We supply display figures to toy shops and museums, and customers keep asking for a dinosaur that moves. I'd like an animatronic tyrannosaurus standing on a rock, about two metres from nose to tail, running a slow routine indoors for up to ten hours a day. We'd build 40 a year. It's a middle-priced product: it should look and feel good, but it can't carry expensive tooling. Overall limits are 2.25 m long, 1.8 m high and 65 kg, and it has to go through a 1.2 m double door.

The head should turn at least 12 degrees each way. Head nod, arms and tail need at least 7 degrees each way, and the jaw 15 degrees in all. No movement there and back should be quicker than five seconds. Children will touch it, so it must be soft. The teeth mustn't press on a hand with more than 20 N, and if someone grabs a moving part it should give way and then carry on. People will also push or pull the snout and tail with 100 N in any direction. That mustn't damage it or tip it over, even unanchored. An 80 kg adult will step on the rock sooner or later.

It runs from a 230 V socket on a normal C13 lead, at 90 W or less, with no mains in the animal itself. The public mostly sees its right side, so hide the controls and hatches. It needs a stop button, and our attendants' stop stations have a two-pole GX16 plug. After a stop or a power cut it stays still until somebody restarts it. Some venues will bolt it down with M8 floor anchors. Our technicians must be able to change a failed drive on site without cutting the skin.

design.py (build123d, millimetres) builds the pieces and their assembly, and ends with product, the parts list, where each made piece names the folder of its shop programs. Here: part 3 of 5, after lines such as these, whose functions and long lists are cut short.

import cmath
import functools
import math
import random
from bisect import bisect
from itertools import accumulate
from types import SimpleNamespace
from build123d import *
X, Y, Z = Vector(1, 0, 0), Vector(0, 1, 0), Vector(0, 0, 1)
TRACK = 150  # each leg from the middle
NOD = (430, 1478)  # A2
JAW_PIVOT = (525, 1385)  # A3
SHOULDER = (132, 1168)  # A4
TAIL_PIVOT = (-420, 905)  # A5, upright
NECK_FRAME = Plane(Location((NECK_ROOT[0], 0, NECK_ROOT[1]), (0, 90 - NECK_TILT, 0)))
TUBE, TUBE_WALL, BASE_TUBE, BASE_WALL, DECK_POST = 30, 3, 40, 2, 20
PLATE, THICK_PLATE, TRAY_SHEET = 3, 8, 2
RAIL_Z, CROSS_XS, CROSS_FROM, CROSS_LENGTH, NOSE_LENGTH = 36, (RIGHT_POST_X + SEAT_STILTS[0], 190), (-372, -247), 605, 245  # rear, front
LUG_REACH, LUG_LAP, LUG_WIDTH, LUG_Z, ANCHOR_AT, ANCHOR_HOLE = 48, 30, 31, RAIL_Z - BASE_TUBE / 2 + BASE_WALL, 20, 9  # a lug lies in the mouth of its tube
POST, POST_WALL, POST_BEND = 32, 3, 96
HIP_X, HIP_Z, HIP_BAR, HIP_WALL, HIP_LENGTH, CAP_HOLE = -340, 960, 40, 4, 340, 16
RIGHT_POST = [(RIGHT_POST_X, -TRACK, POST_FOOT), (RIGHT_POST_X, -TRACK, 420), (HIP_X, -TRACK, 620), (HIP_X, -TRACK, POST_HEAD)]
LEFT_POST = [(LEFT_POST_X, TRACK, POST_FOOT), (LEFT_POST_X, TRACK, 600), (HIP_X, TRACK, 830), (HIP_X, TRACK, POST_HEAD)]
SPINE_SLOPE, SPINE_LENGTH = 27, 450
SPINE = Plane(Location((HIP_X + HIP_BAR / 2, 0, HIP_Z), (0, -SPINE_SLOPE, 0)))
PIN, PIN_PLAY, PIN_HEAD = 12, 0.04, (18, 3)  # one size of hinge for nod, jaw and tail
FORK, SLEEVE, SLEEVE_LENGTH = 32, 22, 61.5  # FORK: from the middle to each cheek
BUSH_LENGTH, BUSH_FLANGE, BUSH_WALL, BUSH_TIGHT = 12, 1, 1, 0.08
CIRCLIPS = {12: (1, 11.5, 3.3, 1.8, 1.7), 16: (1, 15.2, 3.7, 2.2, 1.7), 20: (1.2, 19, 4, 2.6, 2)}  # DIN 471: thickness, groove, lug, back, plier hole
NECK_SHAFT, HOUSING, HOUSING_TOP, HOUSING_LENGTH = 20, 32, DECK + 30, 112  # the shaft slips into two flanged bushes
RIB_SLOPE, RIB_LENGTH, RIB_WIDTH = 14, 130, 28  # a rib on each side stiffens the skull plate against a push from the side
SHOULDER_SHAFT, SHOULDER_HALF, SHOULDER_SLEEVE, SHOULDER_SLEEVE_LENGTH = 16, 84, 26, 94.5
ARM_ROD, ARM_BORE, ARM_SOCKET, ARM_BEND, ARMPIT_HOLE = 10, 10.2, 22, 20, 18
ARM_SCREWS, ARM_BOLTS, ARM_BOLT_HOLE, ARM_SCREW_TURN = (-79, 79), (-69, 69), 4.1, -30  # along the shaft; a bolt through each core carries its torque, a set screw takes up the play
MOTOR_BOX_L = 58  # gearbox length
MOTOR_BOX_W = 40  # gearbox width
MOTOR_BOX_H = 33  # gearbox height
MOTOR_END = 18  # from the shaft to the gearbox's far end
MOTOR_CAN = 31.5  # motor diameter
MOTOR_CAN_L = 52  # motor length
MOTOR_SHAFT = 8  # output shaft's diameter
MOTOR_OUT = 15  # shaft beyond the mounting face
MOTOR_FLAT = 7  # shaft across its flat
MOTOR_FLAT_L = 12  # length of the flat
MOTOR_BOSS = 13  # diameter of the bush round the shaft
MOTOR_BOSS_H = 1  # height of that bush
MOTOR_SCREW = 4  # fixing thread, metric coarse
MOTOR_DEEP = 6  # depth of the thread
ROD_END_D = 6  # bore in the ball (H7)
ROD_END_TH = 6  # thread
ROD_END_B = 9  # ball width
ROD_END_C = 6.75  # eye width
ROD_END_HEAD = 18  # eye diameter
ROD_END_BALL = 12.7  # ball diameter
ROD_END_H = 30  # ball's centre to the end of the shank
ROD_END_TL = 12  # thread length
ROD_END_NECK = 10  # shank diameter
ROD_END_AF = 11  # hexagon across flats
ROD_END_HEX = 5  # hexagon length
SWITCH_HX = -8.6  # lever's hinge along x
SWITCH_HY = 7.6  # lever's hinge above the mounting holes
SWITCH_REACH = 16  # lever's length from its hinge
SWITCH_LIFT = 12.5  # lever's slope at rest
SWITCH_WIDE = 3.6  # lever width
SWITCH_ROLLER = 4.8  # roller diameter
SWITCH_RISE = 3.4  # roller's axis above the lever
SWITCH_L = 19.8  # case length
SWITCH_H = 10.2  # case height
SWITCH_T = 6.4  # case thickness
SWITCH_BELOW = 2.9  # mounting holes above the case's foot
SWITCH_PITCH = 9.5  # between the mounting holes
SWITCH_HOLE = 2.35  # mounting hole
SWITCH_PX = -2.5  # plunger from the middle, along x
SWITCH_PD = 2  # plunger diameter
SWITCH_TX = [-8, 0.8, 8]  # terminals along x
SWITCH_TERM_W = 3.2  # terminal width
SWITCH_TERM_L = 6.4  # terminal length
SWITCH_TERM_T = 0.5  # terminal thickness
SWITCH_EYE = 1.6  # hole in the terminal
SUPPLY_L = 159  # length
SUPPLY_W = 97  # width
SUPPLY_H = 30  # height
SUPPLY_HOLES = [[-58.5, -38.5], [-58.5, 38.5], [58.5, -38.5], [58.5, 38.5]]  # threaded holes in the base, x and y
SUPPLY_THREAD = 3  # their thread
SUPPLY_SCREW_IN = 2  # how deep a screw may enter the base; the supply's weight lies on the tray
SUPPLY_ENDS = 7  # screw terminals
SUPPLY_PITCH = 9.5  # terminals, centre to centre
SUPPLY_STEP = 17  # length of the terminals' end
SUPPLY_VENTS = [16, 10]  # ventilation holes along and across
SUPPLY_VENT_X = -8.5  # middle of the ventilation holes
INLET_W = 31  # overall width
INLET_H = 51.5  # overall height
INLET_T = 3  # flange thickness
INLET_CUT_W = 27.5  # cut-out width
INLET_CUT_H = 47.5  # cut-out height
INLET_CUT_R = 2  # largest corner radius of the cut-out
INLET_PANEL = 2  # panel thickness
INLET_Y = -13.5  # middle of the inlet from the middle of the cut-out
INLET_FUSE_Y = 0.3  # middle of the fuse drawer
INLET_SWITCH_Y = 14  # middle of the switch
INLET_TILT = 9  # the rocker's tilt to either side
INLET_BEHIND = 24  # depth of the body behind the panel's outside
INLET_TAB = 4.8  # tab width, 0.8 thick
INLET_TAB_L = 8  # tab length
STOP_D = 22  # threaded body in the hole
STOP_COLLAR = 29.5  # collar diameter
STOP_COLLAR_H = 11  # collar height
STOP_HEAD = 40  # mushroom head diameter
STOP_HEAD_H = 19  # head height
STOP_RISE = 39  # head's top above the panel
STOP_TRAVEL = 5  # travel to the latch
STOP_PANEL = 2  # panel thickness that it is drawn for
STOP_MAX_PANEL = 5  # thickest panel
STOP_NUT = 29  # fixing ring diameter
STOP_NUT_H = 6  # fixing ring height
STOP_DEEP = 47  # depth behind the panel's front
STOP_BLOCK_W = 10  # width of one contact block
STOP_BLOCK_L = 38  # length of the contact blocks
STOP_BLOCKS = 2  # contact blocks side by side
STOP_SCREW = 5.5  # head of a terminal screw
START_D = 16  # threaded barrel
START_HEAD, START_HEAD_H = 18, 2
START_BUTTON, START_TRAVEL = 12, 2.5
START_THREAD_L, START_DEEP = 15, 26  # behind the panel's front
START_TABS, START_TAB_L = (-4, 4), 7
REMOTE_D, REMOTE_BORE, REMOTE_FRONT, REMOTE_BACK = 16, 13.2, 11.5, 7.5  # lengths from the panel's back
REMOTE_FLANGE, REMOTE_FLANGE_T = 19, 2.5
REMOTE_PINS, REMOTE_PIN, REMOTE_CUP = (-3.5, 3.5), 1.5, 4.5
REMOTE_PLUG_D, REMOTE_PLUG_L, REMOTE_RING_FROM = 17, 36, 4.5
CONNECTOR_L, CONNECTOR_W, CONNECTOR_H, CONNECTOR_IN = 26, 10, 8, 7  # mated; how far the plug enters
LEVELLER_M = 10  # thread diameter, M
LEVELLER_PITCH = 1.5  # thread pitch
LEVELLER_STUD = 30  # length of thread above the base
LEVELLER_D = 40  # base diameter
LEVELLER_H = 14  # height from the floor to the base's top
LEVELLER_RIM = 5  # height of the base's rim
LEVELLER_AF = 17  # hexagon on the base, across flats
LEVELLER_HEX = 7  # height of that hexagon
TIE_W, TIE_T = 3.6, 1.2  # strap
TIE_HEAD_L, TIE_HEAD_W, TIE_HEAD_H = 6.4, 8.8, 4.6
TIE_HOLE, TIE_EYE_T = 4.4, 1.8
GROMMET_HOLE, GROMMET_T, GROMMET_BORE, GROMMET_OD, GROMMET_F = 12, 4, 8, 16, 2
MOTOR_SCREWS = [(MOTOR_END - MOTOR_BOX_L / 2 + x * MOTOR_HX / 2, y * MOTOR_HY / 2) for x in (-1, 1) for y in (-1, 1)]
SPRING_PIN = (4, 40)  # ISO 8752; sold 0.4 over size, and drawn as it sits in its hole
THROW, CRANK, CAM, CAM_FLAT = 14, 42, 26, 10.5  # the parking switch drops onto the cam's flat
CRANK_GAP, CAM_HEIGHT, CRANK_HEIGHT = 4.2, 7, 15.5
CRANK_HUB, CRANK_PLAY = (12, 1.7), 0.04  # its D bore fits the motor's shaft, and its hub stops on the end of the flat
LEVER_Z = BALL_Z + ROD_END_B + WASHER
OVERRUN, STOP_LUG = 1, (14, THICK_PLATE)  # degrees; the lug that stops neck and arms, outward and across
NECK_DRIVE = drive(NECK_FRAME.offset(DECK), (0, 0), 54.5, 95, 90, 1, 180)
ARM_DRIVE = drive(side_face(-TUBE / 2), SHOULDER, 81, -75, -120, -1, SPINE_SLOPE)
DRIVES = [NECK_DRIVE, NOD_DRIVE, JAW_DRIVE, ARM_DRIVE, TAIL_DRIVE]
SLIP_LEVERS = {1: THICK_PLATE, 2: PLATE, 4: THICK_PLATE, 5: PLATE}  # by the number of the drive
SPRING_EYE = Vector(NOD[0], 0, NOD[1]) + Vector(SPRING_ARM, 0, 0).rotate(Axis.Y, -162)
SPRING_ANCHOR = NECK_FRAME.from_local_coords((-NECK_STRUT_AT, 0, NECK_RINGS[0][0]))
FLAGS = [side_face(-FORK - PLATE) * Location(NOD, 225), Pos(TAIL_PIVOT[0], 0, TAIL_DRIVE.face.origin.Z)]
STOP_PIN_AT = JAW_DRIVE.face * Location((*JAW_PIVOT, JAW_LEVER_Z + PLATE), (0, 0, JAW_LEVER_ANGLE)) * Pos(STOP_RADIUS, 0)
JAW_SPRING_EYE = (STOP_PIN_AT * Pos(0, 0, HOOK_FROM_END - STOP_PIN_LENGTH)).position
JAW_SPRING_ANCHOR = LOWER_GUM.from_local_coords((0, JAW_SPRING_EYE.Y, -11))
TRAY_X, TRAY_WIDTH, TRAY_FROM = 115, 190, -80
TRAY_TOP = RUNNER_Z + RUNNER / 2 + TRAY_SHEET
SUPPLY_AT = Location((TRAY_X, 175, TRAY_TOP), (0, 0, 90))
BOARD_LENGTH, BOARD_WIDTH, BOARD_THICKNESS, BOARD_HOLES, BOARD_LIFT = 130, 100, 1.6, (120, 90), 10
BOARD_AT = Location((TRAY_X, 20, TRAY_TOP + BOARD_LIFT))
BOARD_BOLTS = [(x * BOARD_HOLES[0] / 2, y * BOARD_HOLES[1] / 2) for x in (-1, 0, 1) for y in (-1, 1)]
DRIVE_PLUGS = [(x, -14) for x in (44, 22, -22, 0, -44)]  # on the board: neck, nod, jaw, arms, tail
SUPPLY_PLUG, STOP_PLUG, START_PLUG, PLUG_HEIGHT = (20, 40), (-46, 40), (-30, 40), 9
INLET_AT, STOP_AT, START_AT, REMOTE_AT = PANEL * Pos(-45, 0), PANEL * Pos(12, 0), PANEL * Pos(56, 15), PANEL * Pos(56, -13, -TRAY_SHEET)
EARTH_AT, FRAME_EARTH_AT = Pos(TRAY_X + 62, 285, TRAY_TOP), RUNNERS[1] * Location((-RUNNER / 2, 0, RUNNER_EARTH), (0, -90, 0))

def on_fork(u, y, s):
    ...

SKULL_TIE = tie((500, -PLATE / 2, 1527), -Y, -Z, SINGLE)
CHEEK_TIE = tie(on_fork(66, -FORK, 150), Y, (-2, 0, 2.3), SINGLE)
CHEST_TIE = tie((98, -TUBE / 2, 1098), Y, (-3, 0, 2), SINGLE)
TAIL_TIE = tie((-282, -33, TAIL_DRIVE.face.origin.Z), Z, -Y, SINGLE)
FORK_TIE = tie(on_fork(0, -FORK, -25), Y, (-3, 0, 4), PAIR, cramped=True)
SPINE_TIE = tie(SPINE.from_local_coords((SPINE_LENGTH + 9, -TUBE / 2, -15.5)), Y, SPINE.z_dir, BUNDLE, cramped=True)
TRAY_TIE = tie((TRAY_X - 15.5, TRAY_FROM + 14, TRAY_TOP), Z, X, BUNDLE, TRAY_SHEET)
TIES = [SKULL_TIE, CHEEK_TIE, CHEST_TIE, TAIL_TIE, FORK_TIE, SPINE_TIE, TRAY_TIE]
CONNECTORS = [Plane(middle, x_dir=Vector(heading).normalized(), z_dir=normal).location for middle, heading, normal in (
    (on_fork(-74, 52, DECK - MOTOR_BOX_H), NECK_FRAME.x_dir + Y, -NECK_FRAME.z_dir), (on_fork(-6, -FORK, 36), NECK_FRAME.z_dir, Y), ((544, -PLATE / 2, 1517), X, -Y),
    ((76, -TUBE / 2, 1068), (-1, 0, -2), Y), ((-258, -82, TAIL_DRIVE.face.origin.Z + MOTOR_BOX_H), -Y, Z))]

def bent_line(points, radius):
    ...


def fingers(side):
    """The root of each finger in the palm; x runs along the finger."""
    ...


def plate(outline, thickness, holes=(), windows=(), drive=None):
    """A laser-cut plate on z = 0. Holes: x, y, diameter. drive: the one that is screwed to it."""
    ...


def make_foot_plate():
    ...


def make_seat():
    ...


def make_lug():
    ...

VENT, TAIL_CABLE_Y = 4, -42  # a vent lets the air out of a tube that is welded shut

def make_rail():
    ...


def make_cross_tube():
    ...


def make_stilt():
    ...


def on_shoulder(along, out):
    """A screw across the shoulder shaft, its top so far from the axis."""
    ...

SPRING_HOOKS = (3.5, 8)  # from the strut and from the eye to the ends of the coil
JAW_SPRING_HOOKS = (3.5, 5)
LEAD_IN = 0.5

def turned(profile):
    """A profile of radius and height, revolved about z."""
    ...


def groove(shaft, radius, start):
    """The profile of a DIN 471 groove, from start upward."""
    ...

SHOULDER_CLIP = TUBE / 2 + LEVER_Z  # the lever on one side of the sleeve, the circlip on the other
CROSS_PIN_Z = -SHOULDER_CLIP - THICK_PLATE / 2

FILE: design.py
def make_shoulder_shaft():
    r, bore, end, c = (SHOULDER_SHAFT - PIN_PLAY) / 2, ARM_BORE / 2, SHOULDER_HALF, LEAD_IN
    socket = [(r, end - c), (r - c, end), (bore + c, end), (bore, end - c), (bore, end - ARM_SOCKET), (0, end - ARM_SOCKET - 0.6 * bore)]
    with BuildPart() as shaft:
        add(turned([*((x, -z) for x, z in socket[::-1]), *groove(SHOULDER_SHAFT, r, SHOULDER_CLIP), *socket]))
        with Locations(Location((0, 0, CROSS_PIN_Z), (90, 0, 0))):
            Hole(SPRING_PIN[0] / 2)
        for places, depth in ((ARM_SCREWS, r), (ARM_BOLTS, 2 * r)):
            with Locations(*(SHOULDER_AT.inverse() * on_shoulder(along, r) for along in places)):
                Hole(2, depth)  # tapped M4
    return shaft.part


CRANK_FLAT = MOTOR_FLAT - MOTOR_SHAFT / 2 + CRANK_PLAY / 2


def make_crank():
    """Crank disc and parking cam in one; the pin, both flats and the set screw lie toward +x."""
    bore, cam, disc, (hub, low), c = (MOTOR_SHAFT + CRANK_PLAY) / 2, CAM / 2, CRANK / 2, CRANK_HUB, LEAD_IN
    with BuildPart() as crank:
        add(turned([(0, MOTOR_SHAFT / 2 + c - low), (MOTOR_SHAFT / 2 + c, -low), (hub / 2, -low), (hub / 2, 0), (cam - c, 0), (cam, c), (cam, CAM_HEIGHT), (disc - c, CAM_HEIGHT), (disc, CAM_HEIGHT + c),
                    (disc, CRANK_HEIGHT - c), (disc - c, CRANK_HEIGHT), (0, CRANK_HEIGHT)]))
        with BuildSketch(Plane.XY.offset(-low)):
            Circle(bore)
            with Locations((CRANK_FLAT, 0)):
                Rectangle(MOTOR_SHAFT, MOTOR_SHAFT, align=(Align.MIN, Align.CENTER), mode=Mode.SUBTRACT)
        extrude(amount=CRANK_HEIGHT + low, mode=Mode.SUBTRACT)
        with Locations((CAM_FLAT, 0, 0)):
            Box(CAM, CAM, CAM_HEIGHT, align=(Align.MIN, Align.CENTER, Align.MIN), mode=Mode.SUBTRACT)
        with Locations((THROW, 0, CRANK_HEIGHT)):
            Hole(3, CRANK_HEIGHT - CAM_HEIGHT)  # tapped M6
        with Locations(Location((CAM_FLAT, 0, CAM_HEIGHT / 2), (0, 90, 0))):
            Hole(2, CAM_FLAT)  # tapped M4
    return crank.part


def make_board():
    return plate(Rectangle(BOARD_LENGTH, BOARD_WIDTH), BOARD_THICKNESS, [(x, y, 3.2) for x, y in BOARD_BOLTS])


# ================================================================ bought units
def make_gearbox():
    mid = MOTOR_END - MOTOR_BOX_L / 2
    with BuildPart() as gearbox:
        with Locations((mid, 0, -MOTOR_BOX_H / 2)):
            Box(MOTOR_BOX_L, MOTOR_BOX_W, MOTOR_BOX_H)
        fillet(gearbox.edges().filter_by(Axis.Z), 3)
        with BuildSketch(Plane.XY.offset(-2)):
            with Locations((mid, 0)):
                RectangleRounded(MOTOR_BOX_L, MOTOR_BOX_W, 3)
                RectangleRounded(MOTOR_BOX_L - 0.8, MOTOR_BOX_W - 0.8, 2.6, mode=Mode.SUBTRACT)
        extrude(amount=-0.4, mode=Mode.SUBTRACT)  # the joint under the cover plate
        with Locations((0, 0, MOTOR_BOSS_H / 2)):
            Cylinder(MOTOR_BOSS / 2, MOTOR_BOSS_H)
        with Locations((0, 0, -MOTOR_BOX_H / 2)):
            Cylinder(MOTOR_SHAFT / 2 + 0.05, 2 * MOTOR_BOX_H, mode=Mode.SUBTRACT)
        with Locations(*((x, y, -MOTOR_DEEP / 2) for x, y in MOTOR_SCREWS)):
            Cylinder(MOTOR_SCREW / 2, MOTOR_DEEP, mode=Mode.SUBTRACT)
    return gearbox.part


def make_motor():
    back = MOTOR_END - MOTOR_BOX_L - MOTOR_CAN_L
    with BuildPart() as motor:
        with Locations(Location((back + MOTOR_CAN_L / 2, 0, -MOTOR_BOX_H / 2), (0, 90, 0))):
            Cylinder(MOTOR_CAN / 2, MOTOR_CAN_L)
        fillet(motor.faces().sort_by(Axis.X)[0].edges(), 1.5)
        with Locations(Location((back - 1.2, 0, -MOTOR_BOX_H / 2), (0, 90, 0))):
            Cylinder(MOTOR_CAN * 0.2, 2.4)  # the rear bearing
    return motor.part


def make_motor_tags():
    back = MOTOR_END - MOTOR_BOX_L - MOTOR_CAN_L
    with BuildPart() as tags:
        with Locations((back - 4, MOTOR_CAN * 0.33, -MOTOR_BOX_H / 2), (back - 4, -MOTOR_CAN * 0.33, -MOTOR_BOX_H / 2)):
            Box(8, 0.5, 2.8)
            Cylinder(0.6, 3, rotation=(90, 0, 0), mode=Mode.SUBTRACT)
    return tags.part


def make_motor_shaft():
    with BuildPart() as shaft:
        with Locations((0, 0, (MOTOR_OUT - MOTOR_BOX_H) / 2)):
            Cylinder(MOTOR_SHAFT / 2, MOTOR_OUT + MOTOR_BOX_H)
        chamfer(shaft.edges().filter_by(GeomType.CIRCLE), 0.4)
        with Locations((MOTOR_FLAT, 0, MOTOR_OUT - MOTOR_FLAT_L / 2)):
            Box(MOTOR_SHAFT, MOTOR_SHAFT, MOTOR_FLAT_L, mode=Mode.SUBTRACT)
    return shaft.part

def make_rod_end():
    with BuildPart() as body:
        with Locations(Location((0, 0, 0), (90, 0, 0))):
            Cylinder(ROD_END_HEAD / 2, ROD_END_C)
        fillet(body.edges().filter_by(GeomType.CIRCLE), ROD_END_C * 0.15)
        with Locations((0, 0, -ROD_END_H)):
            Cylinder(ROD_END_NECK / 2, ROD_END_H - ROD_END_BALL / 4 - ROD_END_HEAD / 4, align=(Align.CENTER, Align.CENTER, Align.MIN))
        with BuildSketch(Plane.XY.offset(-ROD_END_H)):
            RegularPolygon(ROD_END_AF / 2, 6, major_radius=False)
        extrude(amount=ROD_END_HEX)
        with Locations((0, 0, -ROD_END_H)):
            Cylinder(ROD_END_TH / 2, ROD_END_TL, align=(Align.CENTER, Align.CENTER, Align.MIN), mode=Mode.SUBTRACT)  # tapped
        with Locations(Location((0, ROD_END_C / 2, 0), (90, 0, 0)), Location((0, -ROD_END_C / 2, 0), (90, 0, 0))):
            Cylinder(ROD_END_BALL * 0.35 + ROD_END_HEAD * 0.15, ROD_END_C * 0.1, mode=Mode.SUBTRACT)  # the race lies a little below the eye's faces
        Sphere(ROD_END_BALL / 2 + 0.03, mode=Mode.SUBTRACT)
    return body.part


def make_rod_end_ball():
    with BuildPart() as ball:
        Sphere(ROD_END_BALL / 2)
        Box(ROD_END_BALL, ROD_END_B, ROD_END_BALL, mode=Mode.INTERSECT)
        with Locations(Location((0, 0, 0), (90, 0, 0))):
            Cylinder(ROD_END_D / 2, ROD_END_B, mode=Mode.SUBTRACT)
    return ball.part


def make_switch_case():
    top = SWITCH_H - SWITCH_BELOW
    with BuildPart() as case:
        with Locations((0, top - SWITCH_H / 2, SWITCH_T / 2)):
            Box(SWITCH_L, SWITCH_H, SWITCH_T)
        chamfer(case.edges().filter_by(Axis.Z), 0.4)
        with Locations((-SWITCH_PITCH / 2, 0, SWITCH_T / 2), (SWITCH_PITCH / 2, 0, SWITCH_T / 2)):
            Cylinder(SWITCH_HOLE / 2, SWITCH_T, mode=Mode.SUBTRACT)
        with Locations((SWITCH_PX, top - 1.4, SWITCH_T / 2)):
            Box(SWITCH_PD + 0.9, 2.8, SWITCH_PD + 0.1, mode=Mode.SUBTRACT)  # the plunger's guide
        with Locations((SWITCH_HX, SWITCH_HY, SWITCH_T / 2)):
            Cylinder(0.65, SWITCH_WIDE + 0.2, mode=Mode.SUBTRACT)  # groove for the lever's hinge
        with BuildSketch(Plane.XY.offset(SWITCH_T - 1.2)):
            with Locations((0, top - SWITCH_H / 2)):
                Rectangle(SWITCH_L, SWITCH_H)
                Rectangle(SWITCH_L - 0.4, SWITCH_H - 0.4, mode=Mode.SUBTRACT)
        extrude(amount=0.15, mode=Mode.SUBTRACT)  # joint of case and cover
    return case.part


def make_switch_lever():
    under = (SWITCH_PX - SWITCH_HX) * math.tan(math.radians(SWITCH_LIFT)) + SWITCH_HY  # the lever's height over the plunger
    foot = SWITCH_H - SWITCH_BELOW - 1
    with BuildPart() as lever:
        with Locations(Location((SWITCH_HX, SWITCH_HY, SWITCH_T / 2), (0, 0, SWITCH_LIFT))):
            Cylinder(0.6, SWITCH_WIDE)  # rolled end, the hinge
            with Locations((SWITCH_REACH / 2, 0, 0)):
                Box(SWITCH_REACH, 0.3, SWITCH_WIDE)
            with Locations((SWITCH_REACH, SWITCH_RISE / 2 + 0.3, SWITCH_WIDE / 2 - 0.15), (SWITCH_REACH, SWITCH_RISE / 2 + 0.3, 0.15 - SWITCH_WIDE / 2)):
                Box(2, SWITCH_RISE + 0.9, 0.3)  # ears
            with Locations((SWITCH_REACH, SWITCH_RISE, 0)):
                Cylinder(SWITCH_ROLLER / 2, SWITCH_WIDE - 0.6)
                Cylinder(0.6, SWITCH_WIDE + 0.4)
        with Locations(Location((SWITCH_PX, (under - 0.1 + foot) / 2, SWITCH_T / 2), (90, 0, 0))):
            Cylinder(SWITCH_PD / 2, under - 0.1 - foot)  # the plunger, which follows the lever
    return lever.part


def make_switch_terminals():
    with BuildPart() as tabs:
        with Locations(*[(x, -SWITCH_BELOW - SWITCH_TERM_L / 2, SWITCH_T / 2) for x in SWITCH_TX]):
            Box(SWITCH_TERM_T, SWITCH_TERM_L, SWITCH_TERM_W)
        with Locations(*[Location((x, -SWITCH_BELOW - SWITCH_TERM_L + 2.2, SWITCH_T / 2), (0, 90, 0)) for x in SWITCH_TX]):
            Cylinder(SWITCH_EYE / 2, 2, mode=Mode.SUBTRACT)
    return tabs.part


def make_supply():
    edge = SUPPLY_L / 2 - SUPPLY_STEP  # the cover ends here, the terminals begin
    side = -SUPPLY_W / 2 + 3 + SUPPLY_ENDS * SUPPLY_PITCH / 2  # middle of the terminals
    low = Align.CENTER, Align.CENTER, Align.MIN
    with BuildPart() as supply:
        with Locations((-SUPPLY_STEP / 2, 0, 0)):
            Box(SUPPLY_L - SUPPLY_STEP, SUPPLY_W, SUPPLY_H, align=low)
        Box(SUPPLY_L, SUPPLY_W, 1.5, align=low)
        with Locations((edge + SUPPLY_STEP / 2 - 1, side, 0)):
            Box(SUPPLY_STEP - 2, SUPPLY_ENDS * SUPPLY_PITCH + 1.5, SUPPLY_H - 13, align=low)
        with Locations(*[(edge + SUPPLY_STEP / 2 - 1, side + (k - SUPPLY_ENDS / 2) * SUPPLY_PITCH, 0) for k in range(SUPPLY_ENDS + 1)]):
            Box(SUPPLY_STEP - 2, 1.5, SUPPLY_H - 5, align=low)
        with Locations(*[(edge + SUPPLY_STEP / 2, side + (k + 0.5 - SUPPLY_ENDS / 2) * SUPPLY_PITCH, SUPPLY_H - 13) for k in range(SUPPLY_ENDS)]):
            Cylinder(SUPPLY_PITCH * 0.35, 2.5, align=low)  # terminal screws
        with Locations(*[(edge + SUPPLY_STEP / 2, side + (k + 0.5 - SUPPLY_ENDS / 2) * SUPPLY_PITCH, SUPPLY_H - 10.5) for k in range(SUPPLY_ENDS)]):
            Box(SUPPLY_PITCH * 0.6, 1, 1.6, mode=Mode.SUBTRACT)
        with Locations(Location((edge, SUPPLY_W / 2 - 5, SUPPLY_H / 2), (0, 90, 0))):
            Cylinder(2.5, 4, align=low)  # trims the output voltage
        with Locations((SUPPLY_VENT_X, 0, SUPPLY_H)):
            with GridLocations(8, 8, *SUPPLY_VENTS):
                Cylinder(2.5, 2, mode=Mode.SUBTRACT)
        with Locations(*[(x, y, 0) for x, y in SUPPLY_HOLES]):
            Cylinder(SUPPLY_THREAD / 2, SUPPLY_SCREW_IN, align=low, mode=Mode.SUBTRACT)
    return supply.part


def make_terminal_cover():
    edge = SUPPLY_L / 2 - SUPPLY_STEP
    with BuildPart() as cover:
        with Locations((edge + 0.3, -SUPPLY_W / 2 + 3 + SUPPLY_ENDS * SUPPLY_PITCH / 2, SUPPLY_H - 0.5)):
            Box(SUPPLY_STEP - 0.3, SUPPLY_ENDS * SUPPLY_PITCH + 1.5, 1.2, align=(Align.MIN, Align.CENTER, Align.MAX))
        with Locations((SUPPLY_L / 2, -SUPPLY_W / 2 + 3 + SUPPLY_ENDS * SUPPLY_PITCH / 2, SUPPLY_H - 0.5)):
            Box(1.2, SUPPLY_ENDS * SUPPLY_PITCH + 1.5, 7, align=(Align.MAX, Align.CENTER, Align.MAX))
    return cover.part


def make_inlet():
    floor = INLET_T - 16.5  # the pins stand on it
    with BuildPart() as inlet:
        with BuildSketch():
            RectangleRounded(INLET_W, INLET_H, 2)
        extrude(amount=INLET_T)
        with BuildSketch():
            RectangleRounded(INLET_CUT_W - 0.4, INLET_CUT_H - 0.4, INLET_CUT_R + 0.3)
        extrude(amount=-INLET_BEHIND)
        with BuildSketch(Plane.XY.offset(INLET_T)):
            with Locations((0, INLET_Y)):
                Polygon((-12.3, -8.3), (12.3, -8.3), (12.3, 3.3), (7.3, 8.3), (-7.3, 8.3), (-12.3, 3.3), align=None)
        extrude(amount=-16.5, mode=Mode.SUBTRACT)
        with Locations((-7, INLET_Y - 2, floor - 0.5), (7, INLET_Y - 2, floor - 0.5), (0, INLET_Y + 2, floor - 0.5)):
            Box(2, 4, 15.5, align=(Align.CENTER, Align.CENTER, Align.MIN))
        with Locations((-7, INLET_Y - 2, -INLET_BEHIND), (7, INLET_Y - 2, -INLET_BEHIND), (0, INLET_Y + 2, -INLET_BEHIND), *[(x, INLET_SWITCH_Y + y, -INLET_BEHIND) for x in (-4, 4) for y in (-3.5, 3.5)]):
            Box(0.8, INLET_TAB, 2 * INLET_TAB_L)
        with Locations((0, INLET_SWITCH_Y, INLET_T)):
            Box(19.2, 13, 18, mode=Mode.SUBTRACT)  # the rocker's well
        for side in (-1, 1):  # snaps that spring out behind the panel
            with BuildSketch(Plane.XZ):
                Polygon((side * (INLET_CUT_W / 2 - 0.5), -INLET_PANEL - 0.1), (side * (INLET_CUT_W / 2 + 1), -INLET_PANEL - 0.1), (side * (INLET_CUT_W / 2 - 0.5), -INLET_PANEL - 7), align=None)
            extrude(amount=4, both=True)
        with BuildSketch(Plane.XY.offset(INLET_T)):
            with Locations((0, INLET_FUSE_Y)):
                Rectangle(24, 8)
                Rectangle(23, 7, mode=Mode.SUBTRACT)
            with Locations((0, INLET_FUSE_Y - 3)):
                Rectangle(7, 2)  # notch to pull the drawer out
        extrude(amount=-1.5, mode=Mode.SUBTRACT)
    return inlet.part


def make_inlet_rocker():
    with BuildPart() as rocker:
        with BuildSketch(Plane.XZ):
            Polygon((-8.8, 3.2), (0, 1.8), (8.8, 3.2), (8.2, -3), (-8.2, -3), align=None)
        extrude(amount=6.3, both=True)
    return rocker.part.moved(Location((0, INLET_SWITCH_Y, INLET_T - 1), (0, -INLET_TILT, 0)))


def make_stop_body():
    with BuildPart() as body:
        Cylinder(STOP_COLLAR / 2, STOP_COLLAR_H, align=(Align.CENTER, Align.CENTER, Align.MIN))
        fillet(body.edges().group_by(Axis.Z)[-1], 1.2)
        Cylinder(STOP_D / 2, STOP_MAX_PANEL + STOP_NUT_H + 2, rotation=(180, 0, 0), align=(Align.CENTER, Align.CENTER, Align.MIN))
        with Locations((0, 0, STOP_COLLAR_H)):
            Cylinder(0.41 * STOP_D + 0.15, 2 * STOP_TRAVEL + 2, mode=Mode.SUBTRACT)  # the head's stem slides here
    return body.part


def make_stop_head():
    with BuildPart() as head:
        with Locations((0, 0, STOP_RISE - STOP_HEAD_H / 2)):
            Cylinder(STOP_HEAD / 2, STOP_HEAD_H)
        fillet(head.edges().group_by(Axis.Z)[-1], 0.5 * STOP_HEAD_H)
        fillet(head.edges().group_by(Axis.Z)[0], 1.5)
        with Locations((0, 0, STOP_COLLAR_H - 0.8)):
            Cylinder(0.41 * STOP_D, STOP_RISE - STOP_COLLAR_H - 2, align=(Align.CENTER, Align.CENTER, Align.MIN))
        with BuildSketch(Plane.XY.offset(STOP_RISE)):  # arrows that show the way to turn
            for a in (0, 120, 240):
                SlotArc(CenterArc((0, 0), 0.19 * STOP_HEAD, a, 60), 0.035 * STOP_HEAD)
            with PolarLocations(0.19 * STOP_HEAD, 3):
                RegularPolygon(0.07 * STOP_HEAD, 3, rotation=30)
        extrude(amount=-0.7, mode=Mode.SUBTRACT)
    return head.part


def make_stop_nut():
    with BuildPart() as collar:
        with Locations((0, 0, -STOP_PANEL - STOP_NUT_H / 2)):
            Cylinder(STOP_NUT / 2, STOP_NUT_H)
            with PolarLocations(STOP_NUT / 2, 12):
                Cylinder(0.05 * STOP_NUT, STOP_NUT_H, mode=Mode.SUBTRACT)
            Cylinder(STOP_D / 2, STOP_NUT_H, mode=Mode.SUBTRACT)
    return collar.part


def make_stop_contacts():
    top = -STOP_MAX_PANEL - STOP_NUT_H - 2
    with BuildPart() as contacts:
        with Locations((0, 0, top - 3)):
            Box(STOP_COLLAR, STOP_COLLAR, 6)  # coupling on the body's end
        fillet(contacts.edges().filter_by(Axis.Z), 2)
        with Locations((0, 0, (top - 6 - STOP_DEEP) / 2)):
            with GridLocations(STOP_BLOCK_W, 0, STOP_BLOCKS, 1):
                Box(STOP_BLOCK_W - 0.3, STOP_BLOCK_L, STOP_DEEP + top - 6)
        with GridLocations(STOP_BLOCK_W, STOP_BLOCK_L, STOP_BLOCKS, 2):
            with Locations((0, 0, 8 - STOP_DEEP)):
                Box(4.5, 12, 4.5, mode=Mode.SUBTRACT)  # the wire goes in at the block's end
        with GridLocations(STOP_BLOCK_W, STOP_BLOCK_L - 10, STOP_BLOCKS, 2):
            with Locations((0, 0, -STOP_DEEP)):
                Cylinder(STOP_SCREW / 2 + 0.5, 6, mode=Mode.SUBTRACT)
            with Locations((0, 0, 2.2 - STOP_DEEP)):
                Cylinder(STOP_SCREW / 2, 2.4)  # terminal screw, sunk
            with Locations((0, 0, 1 - STOP_DEEP)):
                Box(STOP_SCREW, 1, 1.6, mode=Mode.SUBTRACT)
    return contacts.part


def make_start_body():
    with BuildPart() as body:
        Cylinder(START_HEAD / 2, START_HEAD_H, align=UP)
        chamfer(body.edges().sort_by(Axis.Z)[-1], 0.8)
        Cylinder(START_D / 2, START_THREAD_L, align=DOWN)
        Cylinder(START_D / 2 - 1, START_DEEP, align=DOWN)
        with Locations(*((x, 0, -START_DEEP) for x in START_TABS)):
            Box(0.5, 2.8, START_TAB_L, align=DOWN)
        with Locations((0, 0, START_HEAD_H)):
            Hole(START_BUTTON / 2 + 0.1, 2 * START_TRAVEL)
    return body.part


def make_start_button():
    with BuildPart() as button:
        with Locations((0, 0, START_HEAD_H - START_TRAVEL)):
            Cylinder(START_BUTTON / 2, START_TRAVEL + 0.3, align=UP)
        fillet(button.edges().sort_by(Axis.Z)[-1], 0.25)
    return button.part


def make_remote_socket():
    with BuildPart() as shell:
        Cylinder(REMOTE_D / 2, REMOTE_FRONT, align=UP)
        Cylinder(REMOTE_FLANGE / 2, REMOTE_FLANGE_T, align=DOWN)
        Cylinder(REMOTE_D / 2, REMOTE_BACK, align=DOWN)
        with Locations((0, 0, REMOTE_FRONT)):
            Hole(REMOTE_BORE / 2, REMOTE_FRONT - 1)
        with Locations(*((x, 0, -REMOTE_BACK - REMOTE_CUP) for x in REMOTE_PINS)):
            Cylinder(REMOTE_PIN / 2, REMOTE_BACK + REMOTE_CUP + REMOTE_FRONT - 2, align=UP)
    return shell.part


def make_remote_plug():
    """Its two contacts are bridged; it gives way to the lead of a stop station at the attendant's place."""
    sleeve, ring_top = REMOTE_BORE / 2 - 0.15, REMOTE_FRONT + 3.5
    with BuildPart() as plug:
        add(turned([(0, 1.2), (sleeve, 1.2), (sleeve, REMOTE_FRONT), (REMOTE_D / 2, REMOTE_FRONT), (REMOTE_D / 2, REMOTE_RING_FROM), (REMOTE_FLANGE / 2, REMOTE_RING_FROM), (REMOTE_FLANGE / 2, ring_top),
                    (REMOTE_PLUG_D / 2, ring_top), (REMOTE_PLUG_D / 2, REMOTE_PLUG_L - 3), (REMOTE_PLUG_D / 2 - 3, REMOTE_PLUG_L), (0, REMOTE_PLUG_L)]))
        with Locations(*((x, 0, 0) for x in REMOTE_PINS)):
            Cylinder(REMOTE_PIN / 2 + 0.03, REMOTE_FRONT, align=UP, mode=Mode.SUBTRACT)
    return plug.part


def connector_nose(grow=0):
    with BuildPart() as nose:
        with Locations((0, 0, CONNECTOR_H / 2)):
            Box(CONNECTOR_IN, CONNECTOR_W - 3 + grow, CONNECTOR_H - 3 + grow, align=(Align.MAX, Align.CENTER, Align.CENTER))
        chamfer(nose.edges().filter_by(Axis.X).group_by(Axis.Z)[0], 1.2)  # the key
    return nose.part


def make_drive_socket():
    with BuildPart() as housing:
        Box(CONNECTOR_L / 2, CONNECTOR_W, CONNECTOR_H, align=(Align.MAX, Align.CENTER, Align.MIN))
        add(connector_nose(0.2), mode=Mode.SUBTRACT)
    return housing.part


def make_drive_plug():
    with BuildPart() as housing:
        with Locations((0, 0, 0.5)):
            Box(CONNECTOR_L / 2, CONNECTOR_W, CONNECTOR_H - 0.5, align=(Align.MIN, Align.CENTER, Align.MIN))
        add(connector_nose())
        with Locations((0, 0, CONNECTOR_H)):
            Box(CONNECTOR_L / 2, 3, 1.2, align=UP)  # the latch
    return housing.part


def make_levelling_stud():
    with BuildPart() as stud:
        with Locations((0, 0, 3 - LEVELLER_H)):  # moulded into the base to 3 mm above the floor
            Cylinder(LEVELLER_M / 2, LEVELLER_STUD + LEVELLER_H - 3, align=(Align.CENTER, Align.CENTER, Align.MIN))
        chamfer(stud.edges().sort_by(Axis.Z)[-1], LEVELLER_PITCH * 0.6)
    return stud.part


def make_levelling_base():
    with BuildPart() as base:
        with Locations((0, 0, -LEVELLER_H)):
            Cylinder(LEVELLER_D / 2, LEVELLER_RIM, align=(Align.CENTER, Align.CENTER, Align.MIN))
            fillet(base.edges().sort_by(Axis.Z)[-1], LEVELLER_RIM * 0.4)
            chamfer(base.edges().sort_by(Axis.Z)[0], 0.6)
            with Locations((0, 0, LEVELLER_RIM)):
                Cone(LEVELLER_D * 0.36, LEVELLER_AF * 0.58, 2, align=(Align.CENTER, Align.CENTER, Align.MIN))
        with BuildSketch():
            RegularPolygon(LEVELLER_AF / 2, 6, major_radius=False)
        extrude(amount=-LEVELLER_HEX)
        with Locations((0, 0, 3 - LEVELLER_H)):
            Cylinder(LEVELLER_M / 2, LEVELLER_H, align=(Align.CENTER, Align.CENTER, Align.MIN), mode=Mode.SUBTRACT)
    return base.part


def cable_tie(bundle):
    r = bundle / 2
    with BuildPart() as strap:
        with Locations((-r - TIE_T / 2, 0, -r - TIE_HEAD_H / 2)):
            Box(TIE_HEAD_L, TIE_HEAD_W, TIE_HEAD_H)
            fillet(strap.edges().filter_by(Axis.Z), TIE_HEAD_L / 5)
            fillet(strap.faces().sort_by(Axis.Z)[0].edges(), TIE_T / 3)
            Box(TIE_T * 2, TIE_W + 0.6, TIE_HEAD_H, mode=Mode.SUBTRACT)  # the slot for the tail
            Box(TIE_T, TIE_W, TIE_HEAD_H)  # the tail, cut flush
        with BuildSketch(Plane.XZ):  # the strap leaves the head sideways and comes back down into it
            Circle(r + TIE_T)
            with Locations((-(r + TIE_T) / 2, -(r + TIE_T) / 2)):
                Rectangle(r + TIE_T, r + TIE_T)
            Circle(r, mode=Mode.SUBTRACT)
            with Locations((-r / 2, -r / 2)):
                Rectangle(r, r, mode=Mode.SUBTRACT)
        extrude(amount=TIE_W / 2, both=True)
        with BuildSketch(Plane((-r - TIE_T / 2 - TIE_HEAD_L / 2, 0, -r - TIE_HEAD_H - TIE_HOLE), (0, 1, 0), (1, 0, 0))):  # the screw eye
            Circle(TIE_HOLE)
            with Locations((0, TIE_HOLE / 2 + 0.5)):
                Rectangle(1.4 * TIE_HOLE, TIE_HOLE + 1)
            Circle(TIE_HOLE / 2, mode=Mode.SUBTRACT)
        extrude(amount=TIE_EYE_T)
    return strap.part


def make_grommet():
    with BuildPart() as grommet:
        with Locations((0, 0, GROMMET_F / 2), (0, 0, -GROMMET_T - GROMMET_F / 2)):
            Cylinder(GROMMET_OD / 2, GROMMET_F)
        fillet(grommet.edges(), 0.4 * GROMMET_F)
        Cylinder(GROMMET_HOLE / 2, GROMMET_T, align=DOWN)  # the groove that the wall sits in
        Hole(GROMMET_BORE / 2)
        fillet(grommet.edges().filter_by(GeomType.CIRCLE).filter_by(lambda edge: abs(edge.radius - GROMMET_BORE / 2) < 0.01), 0.2 * GROMMET_F)
    return grommet.part


# ================================================================ standard parts
UP = (Align.CENTER, Align.CENTER, Align.MIN)
DOWN = (Align.CENTER, Align.CENTER, Align.MAX)
CAP_HEADS = {2: (3.8, 1.5), 3: (5.5, 2.5), 4: (7, 3), 5: (8.5, 4), 6: (10, 5)}  # ISO 4762: head, key
COUNTERSUNK_KEYS = {4: 2.5, 5: 3}


def cap_screw(size, length):
    head, key = CAP_HEADS[size]
    with BuildPart() as screw:
        Cylinder(head / 2, size, align=UP)
        Cylinder(size / 2, length, align=DOWN)
        chamfer(screw.edges().group_by(Axis.Z)[0] + screw.edges().group_by(Axis.Z)[-1], size / 10)
        with BuildSketch(Plane.XY.offset(size)):
            RegularPolygon(key / 2, 6, major_radius=False)
        extrude(amount=-0.55 * size, mode=Mode.SUBTRACT)
    return screw.part


def countersunk_screw(size, length):
    """ISO 10642"""
    r, head = size / 2, 1.12 * size
    with BuildPart() as screw:
        add(turned([(0, -length), (r - size / 10, -length), (r, size / 10 - length), (r, r - head), (head, 0), (0, 0)]))
        with BuildSketch():
            RegularPolygon(COUNTERSUNK_KEYS[size] / 2, 6, major_radius=False)
        extrude(amount=-0.38 * size, mode=Mode.SUBTRACT)
    return screw.part


def set_screw(size, length):
    with BuildPart() as screw:
        Cylinder(size / 2, length, align=DOWN)
        chamfer(screw.edges().group_by(Axis.Z)[0], size / 8)
        with BuildSketch():
            RegularPolygon(size / 4, 6, major_radius=False)
        extrude(amount=-0.4 * length, mode=Mode.SUBTRACT)
    return screw.part


def nut(size, flats, height, collar=0):
    with BuildPart() as body:
        with BuildSketch():
            RegularPolygon(flats / 2, 6, major_radius=False)
        extrude(amount=height)
        if collar:
            Cylinder(0.47 * flats, height + collar, align=UP)
        Hole(size / 2)
    return body.part


def ring(outside, bore, height):
    with BuildPart() as body:
        Cylinder(outside / 2, height, align=UP)
        Hole(bore / 2)
    return body.part


def threaded_rod(length):
    with BuildPart() as rod:
        Cylinder(3, length, align=DOWN)
        chamfer(rod.edges().filter_by(GeomType.CIRCLE), 0.6)
    return rod.part


def bush(bore):
    """Its flange seats on z = 0."""
    r, wall, low = bore / 2, bore / 2 + BUSH_WALL + BUSH_TIGHT / 2, BUSH_FLANGE - BUSH_LENGTH
    return turned([(r, low), (wall - 0.45, low), (wall, low + 0.8), (wall, 0), (r + 4, 0), (r + 4, BUSH_FLANGE), (r + 0.3, BUSH_FLANGE), (r, BUSH_FLANGE - 0.3)])


def circlip(shaft):
    thickness, root, lug, back, hole = CIRCLIPS[shaft]
    inner, across = root / 2, 1.95 * hole
    with BuildPart() as clip:
        with BuildSketch():
            with Locations((0, 0.2 * back)):
                Circle(inner + 0.8 * back)
            with Locations((-across, -0.6 * inner), (across, -0.6 * inner)):
                Rectangle(2 * hole, inner + lug, align=(Align.CENTER, Align.MAX))
            Circle(inner + lug, mode=Mode.INTERSECT)
            Circle(inner, mode=Mode.SUBTRACT)
            Rectangle(2 * (across - hole), inner + 2 * lug, align=(Align.CENTER, Align.MAX), mode=Mode.SUBTRACT)
            with Locations(*((side * across, -math.sqrt((inner + lug - hole) ** 2 - across**2)) for side in (-1, 1))):
                Circle(hole / 2, mode=Mode.SUBTRACT)
        extrude(amount=thickness)
    return clip.part


def make_spring_pin():
    diameter, length = SPRING_PIN
    with BuildPart() as pin:
        Cylinder(diameter / 2, length, align=DOWN)
        chamfer(pin.edges().filter_by(GeomType.CIRCLE), 0.4)
        Hole(0.3 * diameter)
        Box(0.5, diameter, length, align=(Align.CENTER, Align.MAX, Align.MAX), mode=Mode.SUBTRACT)
    return pin.part


# ================================================================ where things lie
FLIP, ACROSS, ON_EYE = Rot(180, 0, 0), Rot(90, 0, 0), Plane((0, 0, 0), x_dir=Z, z_dir=X).location
SIDES = (-1, 1)  # right, left
CROSS_TUBES = [Vector(x, y, RAIL_Z) for x, y in zip(CROSS_XS, CROSS_FROM)]  # the right end of each
NOSE_AT = Vector(CROSS_XS[1] + BASE_TUBE / 2, TRACK, RAIL_Z)
LUGS = [*(Location((end.X, end.Y + along, LUG_Z), turn) for end in CROSS_TUBES for along, turn in ((0, -90), (CROSS_LENGTH, 90))), Pos(NOSE_AT.X + NOSE_LENGTH, TRACK, LUG_Z)]
LEVELLERS = [lug * Pos(LUG_REACH, 0, LEVELLER_H - LUG_Z) for lug in LUGS]
BOARD_POSTS = [BOARD_AT * Pos(x, y) for x, y in BOARD_BOLTS]
HINGES = [Plane((NOD[0], 0, NOD[1]), x_dir=X, z_dir=Y).location, Plane((JAW_PIVOT[0], 0, JAW_PIVOT[1]), x_dir=X, z_dir=Y).location, Location((TAIL_PIVOT[0], 0, TAIL_PIVOT[1]), (180, 0, 0))]
SHOULDER_AT = Plane((SHOULDER[0], 0, SHOULDER[1]), x_dir=ARM_DRIVE.lever_pin.x_axis.direction, z_dir=Y).location
HOUSING_AT = NECK_FRAME.location * Pos(0, 0, HOUSING_TOP - HOUSING_LENGTH / 2)
NECK_SHAFT_AT = NECK_FRAME.location * Pos(0, 0, HOUSING_TOP + BUSH_FLANGE) * FLIP
STOP_LUGS = [d.face * Location(d.pivot, direction) * Pos((sleeve + STOP_LUG[0]) / 2, 0, PLATE) for d, direction, sleeve in ((NECK_DRIVE, 0, HOUSING), (ARM_DRIVE, ARM_DRIVE.angle, SHOULDER_SLEEVE))]
SLIP_PINS = [(DRIVES[n - 1].lever_pin * Pos(0, 0, LEVER_Z), lever) for n, lever in SLIP_LEVERS.items()]
FINGERS = fingers(-1) + fingers(1)
SPRING_AT = Plane(SPRING_ANCHOR, z_dir=SPRING_EYE - SPRING_ANCHOR).offset(SPRING_HOOKS[0]).location
JAW_SPRING_AT = Plane(JAW_SPRING_ANCHOR, z_dir=JAW_SPRING_EYE - JAW_SPRING_ANCHOR).offset(JAW_SPRING_HOOKS[0]).location
PIN_HEADS = [hinge * Pos(0, 0, -reach) for hinge, reach in zip(HINGES, (FORK + 2 * PLATE, -STOP_PIN_AT.position.Y, FORK + 2 * PLATE))]
SKULL_RIBS = [Location((NOD[0], 0, NOD[1]), (0, -RIB_SLOPE, 0)) * turn * Pos(0, PLATE / 2, -PLATE / 2) for turn in (FLIP, Rot())]
ROD_ENDS = [place for d in DRIVES for place in (d.rod * Rot(90, 0, 0) * Rot(0, -90, 0), d.rod * Pos(d.length, 0) * Rot(90, 0, 0) * Rot(0, 90, 0))]
JAM_NUT, LOCK_NUT, FOOT_NUT, EARTH_NUT, EARTH_WASHER = 3, 5.2, 8.4, 3.2, 0.8  # heights


def at(place, x=0, y=0, z=0):
    return (place * Pos(x, y, z)).position


def way(place, x=0, y=0, z=1):
    return at(place, x, y, z) - at(place)


def listed(vector):
    return [round(v, 4) for v in Vector(vector)]


def copies(name, *numbers):
    return [f"{name}-{n}" for n in numbers]


def first(name, count):
    return copies(name, *range(1, count + 1))


def put(names, direction, travel):
    return {"put": [names] if isinstance(names, str) else names, "from": listed(direction), "travel": travel}


def lead(names, *moves):
    return {"put": [names] if isinstance(names, str) else names, "path": [listed(move) for move in moves]}


def made(material, finish, *names, **words):
    return {name: {"folder": name.lower().replace(" ", "_"), "material": material, "finish": finish, **words} for name in names}


def thread(male, size, pitch, start, end):
    return {"male": male, "d": size, "pitch": pitch, "from": listed(start), "to": listed(end)}


def unit(name, **parts):
    """The parts of one bought unit: material, finish, grams and threads of each."""
    return {part.replace("_", " "): {"bought": name, "material": material, "finish": finish, "grams": grams, **({"threads": threads} if threads else {})} for part, (material, finish, grams, *threads) in parts.items()}


def cable(diameter, finish, start, *stops, end=None):
    """Stops: a body and the points on it. start, end: the way in which the cable leaves and arrives."""
    points = [(body, Vector(p)) for body, *places in stops for p in places]
    ways = [((c - b).normalized() + (b - a).normalized()) for (_, a), (_, b), (_, c) in zip(points, points[1:], points[2:])]
    ways = [start or points[1][1] - points[0][1], *ways, end or points[-1][1] - points[-2][1]]
    return {"d": diameter, "finish": finish, "through": [[body, listed(p), listed(Vector(w).normalized())] for (body, p), w in zip(points, ways)]}


# ================================================================ the drives, one list each
AXES = ["neck", "nod", "jaw", "arms", "tail"]
CARRIERS = ["frame", "neck", "head", "frame", "frame"]
LINKS = ["neck", "head", "jaw lever", "arms", "tail"]
PIVOTS = [NECK_FRAME.location, HINGES[0], HINGES[1], SHOULDER_AT, HINGES[2]]
RODS = ["Short rod-1", "Long rod-1", "Short rod-2", "Long rod-2", "Long rod-3"]
LEVER_PINS = ["Long lever pin-1", "Slip pin-1", "Lever pin-1", "Long lever pin-2", "Slip pin-2"]
SLIP_BUSHES = {1: "Long slip bush-1", 2: "Slip bush-1", 4: "Long slip bush-2", 5: "Slip bush-2"}
TIE_NAMES = [*first("Cable tie", 4), "Pair tie-1", *first("Loom tie", 2)]
MOTOR_TORQUE, MOTOR_STALL, MOTOR_SPEED = 3.5, 10, 60  # N m, N m, degrees a second
SWITCH_SWING = 10.5


def motor_parts(n):
    return [f"{name}-{n}" for name in ("Gearbox", "Motor", "Motor tags")] + copies("Motor screw", *range(4 * n - 3, 4 * n + 1))


def switch_parts(n):
    return [f"Switch-{n}", f"Switch terminals-{n}", *copies("Switch screw", 2 * n - 1, 2 * n)]


def slip_parts(n):
    """What lies on the slip bush, from the lever outward."""
    return [f"{name}-{list(SLIP_LEVERS).index(n) + 1}" for name in ("Slip washer", "Slip spring", "Large washer")]


def lever_parts(n):
    between = [SLIP_BUSHES[n], *slip_parts(n)] if n in SLIP_LEVERS else ["Washer-6", *copies("Spacer washer", 6, 7)]
    return [LEVER_PINS[n - 1], f"Lock nut-{n}", f"Rod end ball-{2 * n}", *between]


def connector_parts(n):
    return [f"Drive socket-{n}", f"Drive plug-{n}"]


def connector_step(n, *way_in):
    return lead(connector_parts(n), way(CONNECTORS[n - 1]) * 3, *way_in)


def slip_bush_step(n):
    return put(SLIP_BUSHES[n], -way(DRIVES[n - 1].rod), 35)


def motor_steps(n, *way_out):
    """The gearmotor, its screws, its crank and its parking switch."""
    d = DRIVES[n - 1]
    up = way(d.motor)
    return [lead([*motor_parts(n)[:3], f"Motor shaft-{n}"], up * -(MOTOR_OUT + 0.5), *way_out), put(motor_parts(n)[3:], up, 12),
            put(f"Crank-{n}", up, 14), put(f"Crank screw-{n}", way(d.crank, 1, 0, 0), 12),
            put([*switch_parts(n)[:2], f"Switch lever-{n}"], way(d.crank, 1, 0, 0), 30), put(switch_parts(n)[2:], up, 12)]


def rod_steps(n, *way_in):
    """The rod is set to length on the bench, then pinned to crank and lever."""
    d, name = DRIVES[n - 1], f"{AXES[n - 1]} rod"
    up, along = way(d.rod), way(d.rod, 1, 0, 0)
    ends = [(2 * n - 1, -along), (2 * n, along)]
    bench = [{"put": [RODS[n - 1]]}, *(put(f"Jam nut-{k}", out, 16) for k, out in ends), *(put([f"Rod end-{k}", f"Rod end ball-{k}"], out, 14) for k, out in ends)]
    on_lever = [put(part, up, 26) for part in slip_parts(n)] if n in SLIP_LEVERS else [put(part, along, 25) for part in lever_parts(n)[3:]]
    return [{"group": name, "steps": bench}, put(f"Spacer washer-{n}", up, 8), put(f"Washer-{n}", up, 8), lead(f"@{name}", *way_in), put(f"Crank pin-{n}", up, 22),
            *on_lever, put(LEVER_PINS[n - 1], up, 52), lead(f"Lock nut-{n}", up * -11.7, along * 60)]


def hinge_steps(n, group, pin, *way_in):
    axis = way(HINGES[n - 1])
    return [lead(f"@{group}", *way_in), put(pin, -axis, 85), put(f"Hinge circlip-{n}", axis, 10)]


def flagged_hinge_steps(n, k, group, *way_in):
    up = way(FLAGS[k - 1])
    pin = {"group": f"{group} pin", "steps": [{"put": [f"Pin flag-{k}"]}, put(f"Hinge pin-{n}", up, 85)]}
    return [pin, *hinge_steps(n, group, f"@{group} pin", *way_in), put(f"Flag screw-{k}", up, 14), put(f"Flag nut-{k}", -up, 8)]


def tie_parts(*numbers):
    return [name for n in numbers for name in (TIE_NAMES[n - 1], f"Tie screw-{n}", f"Tie nut-{n}")]


def tie_steps(n, *way_in):
    """The tie's eye is laid on the plate and bolted to it."""
    strap, screw, lock = tie_parts(n)
    up = way(TIES[n - 1].seat)
    bolting = [put(screw, up, 2 * FORK + 20), put(lock, -up, 9)] if TIES[n - 1].cramped else [put(screw, -up, 14), lead(lock, up * 9, *way_in)]
    return [lead(strap, up * 2, *way_in), *bolting]


def bush_steps(n):
    return [put(f"Hinge bush-{2 * n - 1}", -way(HINGES[n - 1]), 15), put(f"Hinge bush-{2 * n}", way(HINGES[n - 1]), 15)]


# ================================================================ cables
LOOM, LEAD, MAINS = 4.5, 1.3, 2.4  # diameters: four-core cable, its cores, a mains wire


def through_tie(one, heading, place=(0, 0)):
    """Points through a tie's loop, in the order in which the cable passes them."""
    ends = [at(one.loop, place[0], y, place[1]) for y in (-10, 0, 10)]
    return sorted(ends, key=Vector(heading).dot)


def up_the_leg(n, side, shift, lane):
    """From a plug on the board, through a loop that lets the drawer out, and up a leg post into the hip bar. shift: its place in the post; lane: its place in the bar."""
    plug, (foot, *post) = at(BOARD_AT, *DRIVE_PLUGS[n - 1], BOARD_THICKNESS + PLUG_HEIGHT), LEFT_POST if side > 0 else RIGHT_POST
    path, off, height = bent_line([foot, *post], POST_BEND), Vector(*shift, 0), TRAY_TOP + 6 * n
    place = cmath.rect(4, math.radians(90 - 72 * DRIVE_PLUGS[n - 1][0] / 22))
    drawer = [plug, Vector(0.85 * plug.X + 0.15 * TRAY_X, plug.Y - 16, plug.Z + 20), Vector(0.35 * plug.X + 0.65 * TRAY_X, plug.Y - 40, plug.Z + 6), *through_tie(TRAY_TIE, -Y, (place.real, place.imag))]
    loop = [(112, -135), (55, -178), (-5, -100)] if side > 0 else [(112, -150), (60, -220), (-25, -200), (-105, -70), (-140, 40), (-205, 80), (-270, 35)]
    under = [*(Vector(x, y, height) for x, y in loop), Vector(foot[0] + 75, side * (TRACK - 62), height), Vector(foot[0] + 22, side * (TRACK - 18), height + 12) + off, Vector(*foot[:2], 146) + off]
    return [*drawer, *under, *(path @ (k / 14) + off for k in range(15)), Vector(HIP_X + lane[0], side * (TRACK - 26), HIP_Z + lane[1])]


def along_the_spine(side, lane, place):
    """Along the hip bar and up inside the spine to the tie at its end; place: across and above the spine's middle."""
    inside = [SPINE.from_local_coords((along, *place)) for along in (45, 90, 240, SPINE_LENGTH - 50)]
    tied = through_tie(SPINE_TIE, SPINE.x_dir, (0.6 * place[1], 0.6 * place[0]))
    return [Vector(HIP_X + lane[0], side * 34, HIP_Z + lane[1]), Vector(HIP_X + HIP_BAR / 2, place[0], HIP_Z + place[1]), *inside, *tied]


def into_socket(n):
    return [at(CONNECTORS[n - 1], -CONNECTOR_L / 2 - out, 0, CONNECTOR_H / 2) for out in (6, 0)]


def cores(n, to_motor, to_switch):
    """The four cores, from the drive's plug to the motor's tags and the switch's terminals."""
    d, body, leads = DRIVES[n - 1], CARRIERS[n - 1], []
    back = MOTOR_END - MOTOR_BOX_L - MOTOR_CAN_L - 7
    pole = lambda side, row: [at(CONNECTORS[n - 1], CONNECTOR_L / 2 + out, 1.5 * side, CONNECTOR_H / 2 + 1.5 * row) for out in (0, 4)]
    for side, colour in zip(SIDES, ("red", "black")):
        tag = [at(d.motor, back - out, side * MOTOR_CAN * 0.33, -MOTOR_BOX_H / 2) for out in (8, 0)]
        leads.append(cable(LEAD, f"{colour} plastic", None, (body, *pole(side, 1), *(Vector(p) + way(d.motor, 0, side, 0) for p in to_motor), *tag)))
    for x, side, colour in zip(SWITCH_TX, SIDES, ("white", "yellow")):
        tag = [at(d.switch, x, -SWITCH_BELOW - SWITCH_TERM_L + 1 - out, SWITCH_T / 2) for out in (5, 0)]
        leads.append(cable(LEAD, f"{colour} plastic", None, (body, *pole(side, -1), *(Vector(p) + way(d.switch, side, 0, 0) for p in to_switch), *tag)))
    return leads

def drive_cables():
    neck = [*up_the_leg(1, 1, (0, 5), (-5, 4)), *along_the_spine(1, (-5, 4), (4, 4)), (106, 2, 1187), (103, 15, 1203), *into_socket(1)]
    arm = [*up_the_leg(4, 1, (0, -5), (0, -4)), *along_the_spine(1, (0, -4), (4, -4))[:-1], (102, -1, 1165), (111, -1, 1151), (107, -5, 1131), *through_tie(CHEST_TIE, -Z), *into_socket(4)]
    nod = [*up_the_leg(2, -1, (-4, -4), (-6, 5)), *along_the_spine(-1, (-6, 5), (-4, 4)), (106, -8, 1191), (101, -20, 1218), (110, -42, 1252)]
    jaw = [*up_the_leg(3, -1, (-4, 4), (-6, -4)), *along_the_spine(-1, (-6, -4), (-4, -4)), (107, -7, 1188), (106, -20, 1220), (120, -48, 1246)]
    tail = [*up_the_leg(5, -1, (5, 0), (6, 0)), (HIP_X - 8, -72, HIP_Z), (HIP_X - 2, -49, HIP_Z), *((HIP_X + x, TAIL_CABLE_Y, HIP_Z) for x in (13, 23)), *through_tie(TAIL_TIE, X), (-255, -38, 956), (-254, -46, 974), *into_socket(5)]
    sheath = lambda *stops: cable(LOOM, "grey plastic", Z, *stops)
    return [
        sheath(("frame", *neck)), sheath(("frame", *arm)), sheath(("frame", *tail)),
        sheath(("frame", *nod), ("neck", on_fork(-58, -20, -42), on_fork(-30, -21, -42), *through_tie(FORK_TIE, X, (1.6, 1.6)), *into_socket(2))),
        sheath(("frame", *jaw), ("neck", on_fork(-60, -26, -42), on_fork(-32, -26, -40), *through_tie(FORK_TIE, X, (-1.6, -1.6)), on_fork(16, -26, 24), on_fork(28, -26, 80), *through_tie(CHEEK_TIE, Z), on_fork(62, -22, 215)),
               ("head", (420, -15, 1502), (468, -9, 1513), *through_tie(SKULL_TIE, X), *into_socket(3))),
        *cores(1, [on_fork(-40, 74, -126), on_fork(14, 74, -114), on_fork(28, 60, -114)], [on_fork(-68, 82, -130), on_fork(-90, 93, -118), on_fork(-94, 96, -98)]),
        *cores(2, [on_fork(0, -16, 62), on_fork(12, 4, 40), on_fork(12, 18, 6), on_fork(4, 32, -12), on_fork(4, 46, -9)], [on_fork(-12, -16, 64), on_fork(-34, 14, 68), on_fork(-46, 24, 82), on_fork(-48, 27, 100)]),
        *cores(3, [(580, -14, 1526), (630, -12, 1522), (690, -12, 1496), (712, -4, 1493), (719, 10, 1497)], []),
        *cores(4, [(50, -2, 1030), (-20, 2, 996), (-58, 2, 986), (-72, 2, 994)], [(60, -4, 1026), (56, -2, 1012), (50, -12, 1002)]),
        *cores(5, [(-246, -108, 976), (-215, -104, 962), (-176, -104, 957), (-164, -90, 957)], [(-266, -114, 974), (-279, -125, 964), (-286, -133, 944)])]


def supply_cables():
    screw = lambda k, out=0: at(SUPPLY_AT, SUPPLY_L / 2 - 5 + out, -SUPPLY_W / 2 + 3 + (k + 0.5) * SUPPLY_PITCH, SUPPLY_H - 11)  # L, N, earth, 2 x minus, 2 x plus
    tab = lambda x, y, out=0: at(INLET_AT, x, y, 2 - INLET_BEHIND - INLET_TAB_L - out)
    plug = lambda place, side: [at(BOARD_AT, place[0] + 2.5 * side, place[1] + 4 + out, BOARD_THICKNESS + 4) for out in (10, 0)]
    contact = lambda side: [at(STOP_AT, STOP_BLOCK_W / 2, side * (STOP_BLOCK_L / 2 - 4 + out), 8 - STOP_DEEP - back) for out, back in ((0, 0), (7, 2), (11, 15))]
    cup = lambda x: [at(REMOTE_AT, x, 0, 1 - REMOTE_BACK - REMOTE_CUP - out) for out in (0, 20)]
    lane = lambda off, up: [Vector(TRAY_X - SUPPLY_W / 2 - off, y, TRAY_TOP + up) for y in (245, 100)]  # beside the supply, away from the mains
    stud, head, frame = at(EARTH_AT, 0, 0, EARTH_NUT + 0.4), at(EARTH_AT, 0, 0, -TRAY_SHEET - 1.5), at(FRAME_EARTH_AT, 0, 0, 1.2)
    # The bond lies in a loop under the rock, so that it is the last wire to go taut when the drawer is drawn out
    bond = [head - X * 3, (160, 262, 60), (140, 160, 60), (132, 110, 55), (-60, 70, 28), (-180, 58, 26), (-225, 0, 26), (-180, -52, 26), (-40, -68, 28), (150, -92, 58), frame + Vector(-4, 14, 0), frame + Y * 3]
    wires = [cable(MAINS, "green plastic", -Y, ("frame", tab(0, INLET_Y + 2), tab(0, INLET_Y + 2, 12), stud + Vector(-4, 20, 5), stud + Y * 3)),
             cable(MAINS, "green plastic", -X, ("frame", stud - X * 3, stud + Vector(-28, 0, 5), screw(2, 16), screw(2))), cable(MAINS, "green plastic", -X, ("frame", *bond))]
    for k, (side, colour) in enumerate(zip(SIDES, ("brown", "blue"))):
        low, high = (7 * side, INLET_Y - 2), (4 * side, INLET_SWITCH_Y - 3.5)
        wires += [cable(MAINS, f"{colour} plastic", -Y, ("frame", tab(*low), (tab(*low, 18) + tab(*high, 18)) / 2, tab(*high)), end=Y),
                  cable(MAINS, f"{colour} plastic", -Y, ("frame", tab(4 * side, INLET_SWITCH_Y + 3.5), tab(4 * side, INLET_SWITCH_Y + 3.5, 24), screw(k, 16), screw(k)))]
    for k, side, colour, up in ((4, -1, "black", 5), (6, 1, "red", 9)):
        turn = [(screw(k).X - 18, 280 - 4 * side, TRAY_TOP + up + 4), *lane(10, up), (TRAY_X - 42, 87, TRAY_TOP + up), (TRAY_X + 6 + 2.5 * side, 88, TRAY_TOP + up + 3)]
        wires.append(cable(MAINS, f"{colour} plastic", Y, ("frame", screw(k), screw(k, 12), *turn, *plug(SUPPLY_PLUG, side))))
    for side, x in zip(SIDES, START_TABS[::-1]):
        tabs = [at(START_AT, x, 0, 1 - START_DEEP - START_TAB_L - out) for out in (0, 20)]
        wires.append(cable(LEAD, "white plastic", None, ("frame", *tabs, *lane(9 - 2 * side, 38), *plug(START_PLUG, side))))
    loop = [[*contact(1), (70, 280, TRAY_TOP + 44), *lane(16, 26), *plug(STOP_PLUG, 1)], [*contact(-1), (76, 304, TRAY_TOP + 12), *cup(REMOTE_PINS[0])[::-1]], [*cup(REMOTE_PINS[1]), *lane(20, 18), *plug(STOP_PLUG, -1)]]
    return wires + [cable(MAINS, "orange plastic", None, ("frame", *run)) for run in loop]


if __name__ == "__main__":
    rail, cross_tube, lug, stilt, seat, foot_plate = make_rail(), make_cross_tube(), make_lug(), make_stilt(), make_seat(), make_foot_plate()
    stud, leveller, foot_nut, foot_bolt = make_levelling_stud(), make_levelling_base(), nut(10, 16, FOOT_NUT), cap_screw(6, 16)
